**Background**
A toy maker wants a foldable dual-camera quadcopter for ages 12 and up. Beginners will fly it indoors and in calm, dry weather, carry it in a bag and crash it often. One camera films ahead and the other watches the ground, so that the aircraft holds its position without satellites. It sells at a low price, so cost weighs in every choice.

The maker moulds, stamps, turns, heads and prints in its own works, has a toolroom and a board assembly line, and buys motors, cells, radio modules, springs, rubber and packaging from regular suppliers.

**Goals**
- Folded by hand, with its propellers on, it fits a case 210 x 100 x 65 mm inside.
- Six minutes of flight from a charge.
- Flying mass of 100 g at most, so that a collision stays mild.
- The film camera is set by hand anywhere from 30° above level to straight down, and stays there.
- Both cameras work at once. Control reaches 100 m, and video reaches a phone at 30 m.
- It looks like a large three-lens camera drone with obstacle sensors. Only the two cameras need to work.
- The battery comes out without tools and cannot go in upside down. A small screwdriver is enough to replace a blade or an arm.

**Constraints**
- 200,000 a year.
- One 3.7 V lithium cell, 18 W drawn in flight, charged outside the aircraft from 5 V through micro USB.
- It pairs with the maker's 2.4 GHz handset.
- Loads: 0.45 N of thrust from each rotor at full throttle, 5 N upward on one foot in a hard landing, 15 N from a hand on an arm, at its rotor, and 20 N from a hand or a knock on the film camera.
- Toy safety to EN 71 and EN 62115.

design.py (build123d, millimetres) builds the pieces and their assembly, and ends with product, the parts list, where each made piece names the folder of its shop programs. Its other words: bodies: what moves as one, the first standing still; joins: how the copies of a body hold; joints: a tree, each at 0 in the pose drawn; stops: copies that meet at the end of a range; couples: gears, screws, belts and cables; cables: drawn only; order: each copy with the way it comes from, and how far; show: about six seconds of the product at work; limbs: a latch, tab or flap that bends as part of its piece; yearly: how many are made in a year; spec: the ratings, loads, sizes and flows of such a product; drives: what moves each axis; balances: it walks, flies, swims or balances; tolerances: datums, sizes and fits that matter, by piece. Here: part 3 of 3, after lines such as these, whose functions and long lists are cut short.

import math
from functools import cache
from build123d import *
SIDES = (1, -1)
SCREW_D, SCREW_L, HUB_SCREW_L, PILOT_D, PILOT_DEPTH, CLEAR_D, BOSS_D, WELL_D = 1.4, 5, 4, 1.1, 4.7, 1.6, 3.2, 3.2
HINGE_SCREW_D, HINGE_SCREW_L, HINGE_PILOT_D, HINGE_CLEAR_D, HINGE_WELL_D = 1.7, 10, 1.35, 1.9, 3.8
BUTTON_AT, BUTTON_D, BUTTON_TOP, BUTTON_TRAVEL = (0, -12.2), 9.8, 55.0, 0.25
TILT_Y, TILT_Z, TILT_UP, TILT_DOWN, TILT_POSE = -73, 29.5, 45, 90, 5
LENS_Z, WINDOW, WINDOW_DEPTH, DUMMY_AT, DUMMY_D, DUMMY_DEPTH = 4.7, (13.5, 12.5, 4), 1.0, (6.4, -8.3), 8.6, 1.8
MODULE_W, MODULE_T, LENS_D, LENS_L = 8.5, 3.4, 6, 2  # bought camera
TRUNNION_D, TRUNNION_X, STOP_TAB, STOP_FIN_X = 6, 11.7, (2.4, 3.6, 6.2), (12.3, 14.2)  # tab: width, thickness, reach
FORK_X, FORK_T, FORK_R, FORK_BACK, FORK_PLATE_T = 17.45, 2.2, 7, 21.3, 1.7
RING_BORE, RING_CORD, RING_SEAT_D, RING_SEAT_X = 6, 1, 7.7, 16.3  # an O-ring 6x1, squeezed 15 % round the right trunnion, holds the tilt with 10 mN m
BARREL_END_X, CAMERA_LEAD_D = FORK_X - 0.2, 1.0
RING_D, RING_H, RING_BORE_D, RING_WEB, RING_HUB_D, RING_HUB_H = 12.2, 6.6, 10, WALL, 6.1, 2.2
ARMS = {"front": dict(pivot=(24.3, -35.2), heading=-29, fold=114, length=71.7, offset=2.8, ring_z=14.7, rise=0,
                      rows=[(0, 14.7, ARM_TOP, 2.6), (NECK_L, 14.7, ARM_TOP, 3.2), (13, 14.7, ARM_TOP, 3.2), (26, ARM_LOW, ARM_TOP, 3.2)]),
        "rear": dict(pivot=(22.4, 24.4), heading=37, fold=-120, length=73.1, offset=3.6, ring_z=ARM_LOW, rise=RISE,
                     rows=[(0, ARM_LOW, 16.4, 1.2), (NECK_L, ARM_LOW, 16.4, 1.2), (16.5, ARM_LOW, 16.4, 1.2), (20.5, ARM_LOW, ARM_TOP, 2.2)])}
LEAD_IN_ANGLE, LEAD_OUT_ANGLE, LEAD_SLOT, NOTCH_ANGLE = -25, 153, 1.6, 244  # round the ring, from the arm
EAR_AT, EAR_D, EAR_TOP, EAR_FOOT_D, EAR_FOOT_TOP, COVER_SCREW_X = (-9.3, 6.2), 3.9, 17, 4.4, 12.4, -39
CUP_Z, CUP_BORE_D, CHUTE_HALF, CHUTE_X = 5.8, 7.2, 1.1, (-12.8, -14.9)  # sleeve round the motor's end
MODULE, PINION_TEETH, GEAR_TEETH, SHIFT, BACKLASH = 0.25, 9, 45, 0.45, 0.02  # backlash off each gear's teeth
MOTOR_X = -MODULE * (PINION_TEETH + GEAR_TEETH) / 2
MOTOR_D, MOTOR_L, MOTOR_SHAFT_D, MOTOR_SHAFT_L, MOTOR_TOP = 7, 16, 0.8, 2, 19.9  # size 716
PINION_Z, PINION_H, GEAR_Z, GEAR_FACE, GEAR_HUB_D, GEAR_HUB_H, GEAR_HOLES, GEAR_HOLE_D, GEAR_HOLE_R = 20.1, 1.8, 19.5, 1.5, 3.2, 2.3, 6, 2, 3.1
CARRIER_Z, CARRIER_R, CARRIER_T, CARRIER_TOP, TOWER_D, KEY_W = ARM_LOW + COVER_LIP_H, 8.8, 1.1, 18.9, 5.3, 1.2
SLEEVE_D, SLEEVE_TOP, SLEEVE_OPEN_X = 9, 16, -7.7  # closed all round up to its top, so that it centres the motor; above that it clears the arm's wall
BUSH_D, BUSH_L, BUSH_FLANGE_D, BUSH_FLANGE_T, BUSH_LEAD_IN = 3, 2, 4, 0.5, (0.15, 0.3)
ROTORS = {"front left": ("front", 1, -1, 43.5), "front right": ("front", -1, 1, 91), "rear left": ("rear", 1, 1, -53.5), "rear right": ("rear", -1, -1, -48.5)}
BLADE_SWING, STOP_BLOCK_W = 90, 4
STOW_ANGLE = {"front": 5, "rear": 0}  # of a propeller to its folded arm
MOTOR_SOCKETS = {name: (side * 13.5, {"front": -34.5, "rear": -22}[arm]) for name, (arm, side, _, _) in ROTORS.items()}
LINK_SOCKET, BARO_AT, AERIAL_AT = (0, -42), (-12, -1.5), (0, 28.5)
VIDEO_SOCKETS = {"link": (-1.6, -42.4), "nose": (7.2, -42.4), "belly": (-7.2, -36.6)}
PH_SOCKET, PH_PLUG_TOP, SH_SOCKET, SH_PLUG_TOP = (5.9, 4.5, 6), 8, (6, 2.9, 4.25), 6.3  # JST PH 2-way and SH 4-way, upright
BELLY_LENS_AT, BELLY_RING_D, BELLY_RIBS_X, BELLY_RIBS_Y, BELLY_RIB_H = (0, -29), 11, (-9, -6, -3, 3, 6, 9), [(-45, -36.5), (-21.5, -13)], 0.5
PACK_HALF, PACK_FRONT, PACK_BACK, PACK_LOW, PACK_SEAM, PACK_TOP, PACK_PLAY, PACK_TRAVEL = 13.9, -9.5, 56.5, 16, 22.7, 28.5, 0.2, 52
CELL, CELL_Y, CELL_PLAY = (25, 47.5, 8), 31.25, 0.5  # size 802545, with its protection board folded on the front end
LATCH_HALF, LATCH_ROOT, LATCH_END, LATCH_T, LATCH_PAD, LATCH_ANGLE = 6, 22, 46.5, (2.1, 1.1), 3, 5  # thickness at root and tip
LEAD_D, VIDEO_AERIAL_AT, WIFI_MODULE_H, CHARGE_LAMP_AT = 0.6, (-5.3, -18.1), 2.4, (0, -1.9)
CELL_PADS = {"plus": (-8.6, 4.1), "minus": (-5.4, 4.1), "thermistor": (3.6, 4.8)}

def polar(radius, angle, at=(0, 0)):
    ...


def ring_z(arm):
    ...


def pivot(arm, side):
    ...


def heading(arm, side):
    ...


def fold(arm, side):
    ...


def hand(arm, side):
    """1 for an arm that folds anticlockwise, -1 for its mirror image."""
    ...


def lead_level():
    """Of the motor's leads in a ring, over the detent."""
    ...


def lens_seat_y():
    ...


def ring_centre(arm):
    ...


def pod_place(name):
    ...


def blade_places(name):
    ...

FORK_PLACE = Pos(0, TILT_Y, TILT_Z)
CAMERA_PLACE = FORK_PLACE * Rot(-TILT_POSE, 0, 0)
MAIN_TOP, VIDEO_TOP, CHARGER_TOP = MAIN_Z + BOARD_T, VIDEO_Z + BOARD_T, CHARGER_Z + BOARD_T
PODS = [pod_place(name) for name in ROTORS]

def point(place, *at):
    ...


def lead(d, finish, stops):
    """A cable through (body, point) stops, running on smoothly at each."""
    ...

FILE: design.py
def motor_leads(name):
    """From the motor's end cap up the chute, along the arm, round the hinge post, and in a slack loop to the plug."""
    arm, side, sense, _ = ROTORS[name]
    pod, way, centre, level = pod_place(name), hand(arm, side), ring_centre(arm), ARMS[arm]["ring_z"] + lead_level()
    (plug_x, plug_y), plug_top, leads = MOTOR_SOCKETS[name], MAIN_TOP + PH_PLUG_TOP, []
    for pole, colour in zip(SIDES, ("red", "blue") if sense > 0 else ("white", "black")):
        off = pole * (LEAD_D / 2 + 0.05)
        in_arm = [(MOTOR_X - MOTOR_D / 2 + 0.1, off, MOTOR_TOP - MOTOR_L + 0.8), (CHUTE_X[0] + 0.8, off, 6.3), (CHUTE_X[0] - 0.4, off, 10.5), (-19, off, 13.5), (COVER_SCREW_X + 9, off - 2, 14),
                  (COVER_SCREW_X, off - 2.6, 14), (centre[0] + 22, off - 1.5, (14 + level) / 2), (centre[0] + 13, off - 1.2, level)]
        slot = [(7.5, pole * 2.7), (4.8, pole * 4), (3.8 + off, 12 + pole * 2), (3.8 + off, 45)]  # radius, and angle past the slot
        in_ring = [(r, LEAD_IN_ANGLE + past) for r, past in slot] + [(3.8 + off, (LEAD_IN_ANGLE + LEAD_OUT_ANGLE) / 2)] + [(r, LEAD_OUT_ANGLE - past) for r, past in slot[::-1]]
        in_arm += [(*polar(r, angle, centre), level) for r, angle in in_ring]
        loop = {"front": [(17, -27.5 + off, 20), (15.5, -22.5 + off, 23.5), (19.3, -25 + off, 28), (19.6, -28 + off, 34), (18.2, plug_y + 2 + 2 * off, 41.5)],
                "rear": [(15, 14, 38.6 + off), (8.5 + off, 9.5, 38), (9 + off, 2, 46), (15 + off, -5, 47), (17.5 + off, -13, 38.5), (17.8, plug_y + 3 + 2 * off, 42.5)]}[arm]
        ends = [(plug_x + side * 1.2, plug_y + pole, plug_top + 3.6), (plug_x, plug_y + pole, plug_top + 1.6), (plug_x, plug_y + pole, plug_top)]
        stops = [(f"{name} arm", point(pod, x, way * y, z)) for x, y, z in in_arm] + [("hull", (side * x, y, z)) for x, y, z in loop] + [("hull", at) for at in ends]
        leads.append(lead(LEAD_D, f"{colour} plastic", stops))
    return leads


def plug_end(at, board_top):
    return [("hull", (*at, board_top + SH_PLUG_TOP + rise)) for rise in (0.8, 0)]


def signal_leads():
    groove, rear = FORK_X + CAMERA_LEAD_D / 2 + 0.05, lens_seat_y() + MODULE_T
    nose = [("camera", point(CAMERA_PLACE, *at)) for at in ((0, rear, LENS_Z), (1.5, rear + 4, LENS_Z - 0.8), (6, -0.8, 1.5), (10.5, 0, 0))]
    nose += [("hull", point(FORK_PLACE, *at)) for at in ((TRUNNION_X + 1, 0, 0), (groove - 1.1, 1.1, 0), (groove, 4.2, 0), (groove, 12, 0), (groove, FORK_BACK - 1.5, 0), (groove - 1.8, FORK_BACK + 2.8, -0.3))]
    nose += [("hull", (11.5, -47, 28.4)), ("hull", (8, -44, 28)), *plug_end(VIDEO_SOCKETS["nose"], VIDEO_TOP)]
    link = [*plug_end(LINK_SOCKET, MAIN_TOP)[::-1], *[("hull", at) for at in ((0, -42, 41), (0, -42.9, 43.2), (0, -45, 44), (0, -47.2, 43.2), (-0.2, -48.1, 41), (-0.5, -48.1, 37), (-1, -48.2, 31.5), (-1.6, -45.5, 28.2))], *plug_end(VIDEO_SOCKETS["link"], VIDEO_TOP)]
    belly = [("hull", at) for at in ((-MODULE_W / 2, BELLY_LENS_AT[1], 14.5), (-9.5, -29.5, 14.6), (-12.2, -30.2, 15.7), (-13.3, -31, 18.5), (-13.4, -33, 24.8), (-12.5, -34.2, 27), (-10.3, -35.5, 27.9), (-8.1, -36.4, 26.8))]
    belly += plug_end(VIDEO_SOCKETS["belly"], VIDEO_TOP)
    aerial = [("hull", at) for at in ((*AERIAL_AT, MAIN_TOP), (0, AERIAL_AT[1] - 0.5, MAIN_TOP + 8), (0, 22, 45), (0, 10, 48.5))]
    coax_z = VIDEO_TOP + WIFI_MODULE_H
    video_aerial = [("hull", at) for at in ((*VIDEO_AERIAL_AT, coax_z), (-9, -18.6, coax_z + 0.8), (-15, -20.5, 24), (-19.2, -16, 27), (-18.6, 4.5, 27))]
    return [lead(CAMERA_LEAD_D, "black plastic", stops) for stops in (nose, link, belly)] + [lead(LEAD_D, "grey plastic", stops) for stops in (aerial, video_aerial)]


def cell_leads():
    front = CELL_Y - CELL[1] / 2
    return [lead(d, f"{colour} plastic", [("battery", at) for at in ((x, front, CHARGER_TOP + 2), (x, (front + y) / 2, CHARGER_TOP + 2.3), (x, y, CHARGER_TOP))])
            for (x, y), d, colour in zip(CELL_PADS.values(), (1, 1, LEAD_D), ("red", "black", "yellow"))]


def copies(piece, first, count=1):
    return [f"{piece}-{first + k}" for k in range(count)]


def put(names, way=None, travel=0):
    step = {"put": [names] if isinstance(names, str) else names}
    return step | {"from": [round(v, 4) for v in way], "travel": travel} if way else step


def moulded(name, finish="#c4c5c7 plastic", material="ABS", **more):
    return {name: {"folder": name.lower().replace(" ", "_"), "material": material, "finish": finish, **more}}


UP, DOWN, AFT = (0, 0, 1), (0, 0, -1), (0, 1, 0)
BLACK, ACETAL, WHITE = "#2b2b2d plastic", "acetal (POM)", "white plastic"
MOTOR, SWITCH = "coreless DC motor 716, 3.7 V, 17500 rpm/V, 0.53 ohm, 1.8 A, shaft 0.8 x 2, with leads", "tact switch 6x6x13, 12 V 50 mA, sprung"
THRUST, LANDING, FOLD_FORCE, NOSE_FORCE = 0.45, 5, 15, 20  # newtons: a rotor at full throttle; a foot on a hard landing; a hand on a pod; a hand or a knock on the camera
LATCH_Z = PACK_TOP - LATCH_T[0] / 2
CAMERA_UP = tuple(Vector(UP).rotate(Axis.X, -TILT_POSE))
CAMERA_DOWN, CAMERA_BACK = tuple(-v for v in CAMERA_UP), tuple(Vector(AFT).rotate(Axis.X, -TILT_POSE))
BOARD_SCREWS, VIDEO_BOARD_SCREWS, BELLY_COVER_SCREWS, BARREL_SCREWS, COLLAR_SCREWS = copies("Screw", 17, 6), copies("Screw", 23, 2), copies("Screw", 25, 2), copies("Screw", 27, 2), copies("Screw", 29, 2)


def stowed(name):
    """The turn that lays a propeller along the hull's side before its arm is folded."""
    arm, side, _, now = ROTORS[name]
    return round((heading(arm, side) + side * STOW_ANGLE[arm] - now + 90) % 180 - 90, 1)


def tucked(name, share=1):
    """The outer blade of a front propeller is swung aside, to pass the rear leg."""
    arm, side, _, now = ROTORS[name]
    outer = 1 if math.cos(math.radians(now + stowed(name) - heading(arm, side))) > 0 else 2
    return {f"{name} blade {outer}": -side * share * BLADE_SWING} if arm == "front" else {}


def folded(which):
    return {f"{name} fold": fold(arm, side) for name, (arm, side, _, _) in ROTORS.items() if arm == which}


def all_tucked(share):
    return tucked("front left", share) | tucked("front right", share)


bodies = {"hull": [], "camera": ["Barrel top-1", "Barrel bottom-1", "Camera face-1", "Camera module-1", *BARREL_SCREWS], "button": ["Power button-1", "Switch plunger-1"],
          "battery": ["Battery tray-1", "Battery lid-1", "Cell-1", "Charger board-1", "USB socket-1", "Battery receptacle-1"]}
joints = [
    {"name": "camera tilt", "type": "hinge", "on": "hull", "moves": "camera", "at": [0, TILT_Y, TILT_Z], "axis": [1, 0, 0], "range": [TILT_POSE - TILT_UP, TILT_POSE + TILT_DOWN], "holds_by": ["Friction ring-1", "Barrel top-1"]},
    {"name": "power button", "type": "slide", "on": "hull", "moves": "button", "at": [*BUTTON_AT, BUTTON_TOP], "axis": DOWN, "range": [0, BUTTON_TRAVEL], "holds_by": ["Switch body-1", "Switch plunger-1"]},
    {"name": "battery", "type": "slide", "on": "hull", "moves": "battery", "at": [0, CELL_Y, PACK_SEAM], "axis": AFT, "range": [0, PACK_TRAVEL], "comes_out": True, "after": {"latch": LATCH_ANGLE}, "holds_by": ["Battery lid-1", "Lower shell-1"]}]
stops = [{"joint": "camera tilt", "at": end, "between": ["Barrel bottom-1", "Camera fork-1"]} for end in joints[0]["range"]]
stops += [{"joint": "power button", "at": BUTTON_TRAVEL, "between": ["Switch plunger-1", "Switch body-1"]},
          {"joint": "battery", "at": 0, "between": ["Battery tray-1", "Lower shell-1"]}]
# The cell and the foam ring sit on adhesive tape, and plugs hold by their own detents
joins = [["Power button-1", "Switch plunger-1", "press"], ["Switch body-1", "Main board-1", "solder"], ["Barometer foam-1", "Main board-1", "glue"], ["Foam cap-1", "Barometer foam-1", "glue"],
         ["Camera module-1", "Camera face-1", "glue"], ["Camera module-2", "Belly cover-1", "glue"], ["Battery lid-1", "Battery tray-1", "weld"], ["Cell-1", "Battery tray-1", "glue"],
         ["USB socket-1", "Charger board-1", "solder"], *[[cap, "Camera fork-1", "glue"] for cap in copies("Pivot cap", 1, 2)],
         ["Battery receptacle-1", "Charger board-1", "solder"], ["Battery header-1", "Main board-1", "solder"]]
couples, drives, sub_assemblies, cables = [], [], [], signal_leads() + cell_leads()
blades = {-1: copies("Blade clockwise", 1, 4), 1: copies("Blade anticlockwise", 1, 4)}
for n, (name, (arm, side, sense, _)) in enumerate(ROTORS.items(), 1):
    shell, cover, pod, pair = f"{name.capitalize()} arm-1", f"{arm.capitalize()} pod cover-{2 - n % 2}", PODS[n - 1], [blades[sense].pop(0) for _ in SIDES]
    bushes, screws = copies("Bush", 2 * n - 1, 2), copies("Screw", 4 * n - 3, 4)
    bodies[f"{name} arm"] = [shell, cover, f"Motor carrier-{n}", f"Motor can-{n}", *bushes, *screws]
    bodies[f"{name} rotor"] = [f"Rotor shaft-{n}", f"Rotor gear-{n}", f"Hub-{n}", f"Hub cap-{n}", f"Hub screw-{n}"]
    bodies[f"{name} motor"] = [f"Motor armature-{n}", f"Pinion-{n}"]
    partner = name.replace("rear", "front")  # a front arm folds before the rear one on its side
    first = {f"{partner} rotor": stowed(partner), f"{partner} fold": fold("front", side)} if arm == "rear" else {}
    # Open or folded, an arm is pulled against its stop by its detent, and leaves it at about 55 mN m; between the notches each pin presses with 7.6 N
    joints += [
        {"name": f"{name} fold", "type": "hinge", "on": "hull", "moves": f"{name} arm", "at": [*pivot(arm, side), ring_z(arm) + RING_H / 2], "axis": UP, "range": sorted((0, fold(arm, side))),
         "after": first | {f"{name} rotor": stowed(name)} | tucked(name), "holds_by": [f"Detent-{n}", shell], "lifted": True},
        {"name": f"{name} rotor", "type": "hinge", "on": f"{name} arm", "moves": f"{name} rotor", "at": point(pod, 0, 0, CARRIER_TOP), "axis": UP},
        {"name": f"{name} motor", "type": "hinge", "on": f"{name} arm", "moves": f"{name} motor", "at": point(pod, MOTOR_X, 0, MOTOR_TOP - 1), "axis": UP}]
    for k, (blade, place) in enumerate(zip(pair, blade_places(name)), 1):
        bodies[f"{name} blade {k}"] = [blade]  # it swings freely, and the spin pulls it straight
        joints.append({"name": f"{name} blade {k}", "type": "hinge", "on": f"{name} rotor", "moves": f"{name} blade {k}", "at": point(place, 0, 0, 0), "axis": UP, "range": [-BLADE_SWING, BLADE_SWING], "holds_by": "load"})
        stops += [{"joint": f"{name} blade {k}", "at": end * BLADE_SWING, "between": [blade, f"Hub-{n}"]} for end in SIDES]
    stops += [{"joint": f"{name} fold", "at": end, "between": [shell, "Lower shell-1"]} for end in (0, fold(arm, side))]
    couples.append({"follows": f"{name} motor", "drive": f"{name} rotor", "ratio": -GEAR_TEETH / PINION_TEETH, "between": [f"Pinion-{n}", f"Rotor gear-{n}"]})
    # The motor gives 0.63 mN m at 1.25 A, for good, and 0.93 at 1.8 A; the spur stage passes nine tenths of it.
    # Hovering asks 2.4 mN m at 7100 rpm; a full cell gives 9200 rpm and 0.45 N
    drives.append({"joint": f"{name} rotor", "by": [f"Motor can-{n}", f"Motor armature-{n}"], "rated": 0.0028, "peak": 0.0042, "speed": 55000, "brake": False})
    joins += [[f"Pinion-{n}", f"Motor armature-{n}", "press"], [f"Rotor gear-{n}", f"Rotor shaft-{n}", "press"], [f"Hub-{n}", f"Rotor shaft-{n}", "press"], [f"Motor can-{n}", f"Motor carrier-{n}", "press"],
              *[[bush, f"Motor carrier-{n}", "press"] for bush in bushes], [f"Motor socket-{n}", "Main board-1", "solder"], [f"Motor plug-{n}", f"Motor socket-{n}", "press"],
              [f"Signal socket-{n}", "Main board-1" if n == 1 else "Video board-1", "solder"], [f"Signal plug-{n}", f"Signal socket-{n}", "press"]]
    sub_assemblies += [
        {"group": f"{name} motor", "steps": [put([f"Motor can-{n}", f"Motor armature-{n}"]), put(f"Pinion-{n}", UP, 5)]},
        {"group": f"{name} drive", "steps": [put(f"Motor carrier-{n}"), put(bushes[0], DOWN, 5), put(bushes[1], UP, 5), put(f"@{name} motor", DOWN, 15), put(f"Rotor shaft-{n}", DOWN, 25), put(f"Rotor gear-{n}", UP, 10)]},
        {"group": f"{name} arm", "steps": [put(shell), put(f"@{name} drive", DOWN, 20), put(cover, DOWN, 12), put(screws, DOWN, 12), put(f"Detent-{n}", DOWN, 8)]},
        {"group": f"{name} propeller", "steps": [put(f"Hub-{n}"), put(pair, UP, 8), put(f"Hub cap-{n}", UP, 5), put(f"Hub screw-{n}", UP, 8)]}]
    # 3.7 V rail: cell (550 mAh, 25C, own protection) > blade connector (14 A a pole) > main board, 4 A hovering, 8 A at most.
    #   Each motor (1.1 A hovering): a MOSFET with its freewheel diode and a 20 milliohm shunt, a 2 A plug and two leads through the arm.
    #   A blocked motor would draw 5.5 A. The controller reads each shunt in every pulse, holds the motor to 1.8 A r.m.s., and stops all four after 0.3 s of stall.
    # 3.3 V rail: regulator on the main board, 60 mA, held on by the controller: inertial sensor, barometer, radio, tail lamps.
    #   The power button starts and ends it; without it the gates are pulled low and all four motors stop.
    # Video rail: a buck-boost converter, 3.3 V 500 mA from 2.5 to 4.2 V, switched with the regulator; the link lead takes it and a serial line to the Wi-Fi module,
    #   and 4-core leads go on from its USB hub to both cameras, which run together.
    # Charging: 5 V, 0.5 A at the pack's USB socket > charger chip > cell, watched by the cell's thermistor.
    cables += motor_leads(name)

product = {
    "name": "Folding dual-camera quadcopter",
    "yearly": 200000,
    "balances": True,
    "pieces": {
        **moulded("Lower shell"), **moulded("Top shell"), **moulded("Nose collar"), **moulded("Belly cover"), **moulded("Power button"), **moulded("Tail lamp", "clear", "PC"),
        **moulded("Camera fork"), **moulded("Pivot cap"), **moulded("Barrel top", BLACK), **moulded("Barrel bottom", BLACK), **moulded("Camera face", BLACK),
        **moulded("Front left arm"), **moulded("Front right arm"), **moulded("Rear left arm"), **moulded("Rear right arm"), **moulded("Front pod cover"), **moulded("Rear pod cover"),
        **moulded("Detent", WHITE, ACETAL, flexible=True), **moulded("Motor carrier", WHITE), **moulded("Pinion", WHITE, "PA6"), **moulded("Rotor gear", WHITE, ACETAL),
        **moulded("Hub", BLACK), **moulded("Hub cap", BLACK), **moulded("Blade clockwise", "#5c5d60 plastic", "PP"), **moulded("Blade anticlockwise", "#5c5d60 plastic", "PP"),
        **moulded("Battery tray"), **moulded("Battery lid"),
        "Rotor shaft": {"folder": "rotor_shaft", "material": "stainless steel 304", "finish": "stainless steel"},
        "Barometer foam": {"folder": "barometer_foam", "material": "foam", "finish": "black foam"},
        "Foam cap": {"folder": "foam_cap", "material": "foam", "finish": "black foam"},
        "Main board": {"folder": "main_board", "material": "FR4", "finish": "green"},
        "Video board": {"folder": "video_board", "material": "FR4", "finish": "green"},
        "Charger board": {"folder": "charger_board", "material": "FR4", "finish": "green"},
        "Motor can": {"bought": MOTOR, "material": "steel", "finish": "nickel", "grams": 2.3},
        "Motor armature": {"bought": MOTOR, "material": "steel", "finish": "steel", "grams": 0.5},
        "Camera module": {"bought": "USB camera module 640x480 with lens, 3.3 V 60 mA, 4-core lead", "material": "PC", "finish": "black plastic", "grams": 0.5},
        "Cell": {"bought": "lithium polymer cell 802545, 3.7 V 550 mAh 25C, with protection circuit and thermistor", "material": "aluminium", "finish": "aluminium", "grams": 14.1},
        "Switch body": {"bought": SWITCH, "material": "PA6", "finish": "black plastic", "grams": 0.2},
        "Switch plunger": {"bought": SWITCH, "material": "PA6", "finish": "black plastic", "grams": 0.1},
        "Motor socket": {"bought": "JST PH 2-way header, 2 A", "material": "PA6", "finish": WHITE, "grams": 0.12},
        "Motor plug": {"bought": "JST PH 2-way plug, 2 A", "material": "PA6", "finish": WHITE, "grams": 0.1},
        "Signal socket": {"bought": "JST SH 4-way header, 1 A", "material": "PA6", "finish": WHITE, "grams": 0.08},
        "Signal plug": {"bought": "JST SH 4-way plug, 1 A", "material": "PA6", "finish": WHITE, "grams": 0.04},
        "USB socket": {"bought": "micro USB B socket, 5 V 1.8 A", "material": "steel", "finish": "nickel", "grams": 0.2},
        "Battery header": {"bought": "blade battery connector, 4-way 2.5 mm, right-angle header, gold plated, 7 A a way, 5000 cycles", "material": "PA6", "finish": "black plastic", "grams": 0.9},

        "Battery receptacle": {"bought": "blade battery connector, 4-way 2.5 mm, right-angle socket, gold plated, 7 A a way, 5000 cycles", "material": "PA6", "finish": "black plastic", "grams": 0.5},
        "Bush": {"bought": "flanged sintered bronze bush 1.5 x 3 x 2.5, flange 4 x 0.5, oil filled", "material": "sintered bronze", "finish": "bronze", "grams": 0.1},
        "Friction ring": {"bought": f"ORING {RING_BORE}x{RING_CORD}"},
        "Screw": {"bought": f"TAPPING {SCREW_D}x{SCREW_L}"},
        "Hub screw": {"bought": f"TAPPING {SCREW_D}x{HUB_SCREW_L}", "finish": "blackened steel"},
        "Hinge screw": {"bought": f"TAPPING {HINGE_SCREW_D}x{HINGE_SCREW_L}"}},
    "bodies": bodies,
    "joins": joins,
    "joints": joints,
    "stops": stops,
    "couples": couples,
    "drives": drives,
    "limbs": [{"name": "latch", "of": "Battery lid-1", "box": [[-LATCH_HALF - 0.4, LATCH_ROOT, PACK_TOP - LATCH_T[0] - 0.2], [LATCH_HALF + 0.4, LATCH_END + 0.4, PACK_TOP + 3]],
               "at": [0, LATCH_ROOT, LATCH_Z], "axis": [-1, 0, 0], "range": [0, LATCH_ANGLE]}],
    "cables": cables,
    # The bores that grip a bought part stay tight over their whole band
    "tolerances": {"Pinion": {"features": [{"at": [0, 0, PINION_H / 2], "size": [-0.04, 0.02]}]},
                   "Motor carrier": {"features": [{"at": [MOTOR_X, 0, SLEEVE_TOP - 1], "size": [-0.055, 0.03]},
                                                  *[{"at": [0, 0, z], "size": [-0.035, 0.035]} for z in (CARRIER_Z + BUSH_L / 2, CARRIER_TOP - BUSH_L / 2)]]}},
    "order": [
        *sub_assemblies,
        {"group": "face", "steps": [put("Camera face-1"), put("Camera module-1", CAMERA_BACK, 10)]},
        {"group": "lower barrel", "steps": [put("Barrel bottom-1"), put("@face", CAMERA_UP, 35)]},
        # The camera's lead is laid sideways into the open groove of the left trunnion before the lower barrel comes up
        {"group": "nose", "steps": [put("Camera fork-1"), put("Friction ring-1", (1, 0, 0), 8), put("@lower barrel", CAMERA_DOWN, 40),
                                    put("Barrel top-1", CAMERA_UP, 30), put(BARREL_SCREWS, CAMERA_DOWN, 25), put("Nose collar-1", UP, 45), put(COLLAR_SCREWS, AFT, 10),
                                    put("Pivot cap-1", (1, 0, 0), 8), put("Pivot cap-2", (-1, 0, 0), 8)]},
        {"group": "main board", "steps": [put("Main board-1"), put([*copies("Motor socket", 1, 4), "Signal socket-1", "Barometer foam-1"], UP, 10), put(["Switch body-1", "Switch plunger-1"], UP, 10),
                                          put("Foam cap-1", UP, 5), put("Battery header-1", DOWN, 6), put("Power button-1", UP, 6)]},
        {"group": "video board", "steps": [put("Video board-1"), put(copies("Signal socket", 2, 3), UP, 8)]},
        {"group": "belly", "steps": [put("Belly cover-1"), put("Camera module-2", UP, 10), put("@video board", UP, 8), put(VIDEO_BOARD_SCREWS, UP, 12), put("Signal plug-4", UP, 8)]},
        {"group": "charger", "steps": [put("Charger board-1"), put(["USB socket-1", "Battery receptacle-1"], UP, 5)]},
        {"group": "battery", "steps": [put("Battery tray-1"), put("Cell-1", UP, 12), put("@charger", UP, 10), put("Battery lid-1", UP, 10)]},
        put("Lower shell-1"), put("@belly", DOWN, 20), put(BELLY_COVER_SCREWS, DOWN, 10), put("Tail lamp-1", UP, 12),
        *[put(f"@{name} arm", UP, 15) for name in ROTORS], put("@nose", UP, 30), put(copies("Signal plug", 2, 2), UP, 10),
        put("@main board", UP, 30), put(BOARD_SCREWS, UP, 15), put([*copies("Motor plug", 1, 4), "Signal plug-1"], UP, 10),
        put("Top shell-1", UP, 45), put(copies("Hinge screw", 1, 4), DOWN, 35), *[put(f"@{name} propeller", UP, 10) for name in ROTORS], put("@battery", AFT, PACK_TRAVEL + 5)],
    "show": [
        {"move": {f"{name} rotor": ROTORS[name][2] * 720 for name in ROTORS} | {"camera tilt": TILT_POSE + TILT_DOWN}, "seconds": 1.6, "steady": True},
        {"move": {f"{name} rotor": ROTORS[name][2] * 1440 + stowed(name) for name in ROTORS} | {"camera tilt": 0}, "seconds": 1.6, "steady": True},
        *[{"move": move, "seconds": seconds} for move, seconds in ((all_tucked(1), 0.4), (folded("front"), 1), (all_tucked(0), 0.4), (folded("rear"), 1))]],
    "spec": {"grams": 113, "size": [None, None, 57], "volts": 3.7, "watts": 18, "run_hours": 0.1,
             "loads": [*[load for n, name in enumerate(ROTORS, 1) for load in ({"on": f"Hub-{n}", "newtons": THRUST, "way": UP}, {"joint": f"{name} fold", "newtons": FOLD_FORCE})],
                       *[{"on": cover, "newtons": LANDING, "way": UP} for cover in copies("Front pod cover", 1, 2) + copies("Rear pod cover", 1, 2)],
                       {"joint": "camera tilt", "newtons": NOSE_FORCE}, {"on": "Camera face-1", "newtons": NOSE_FORCE, "way": AFT}]},
}
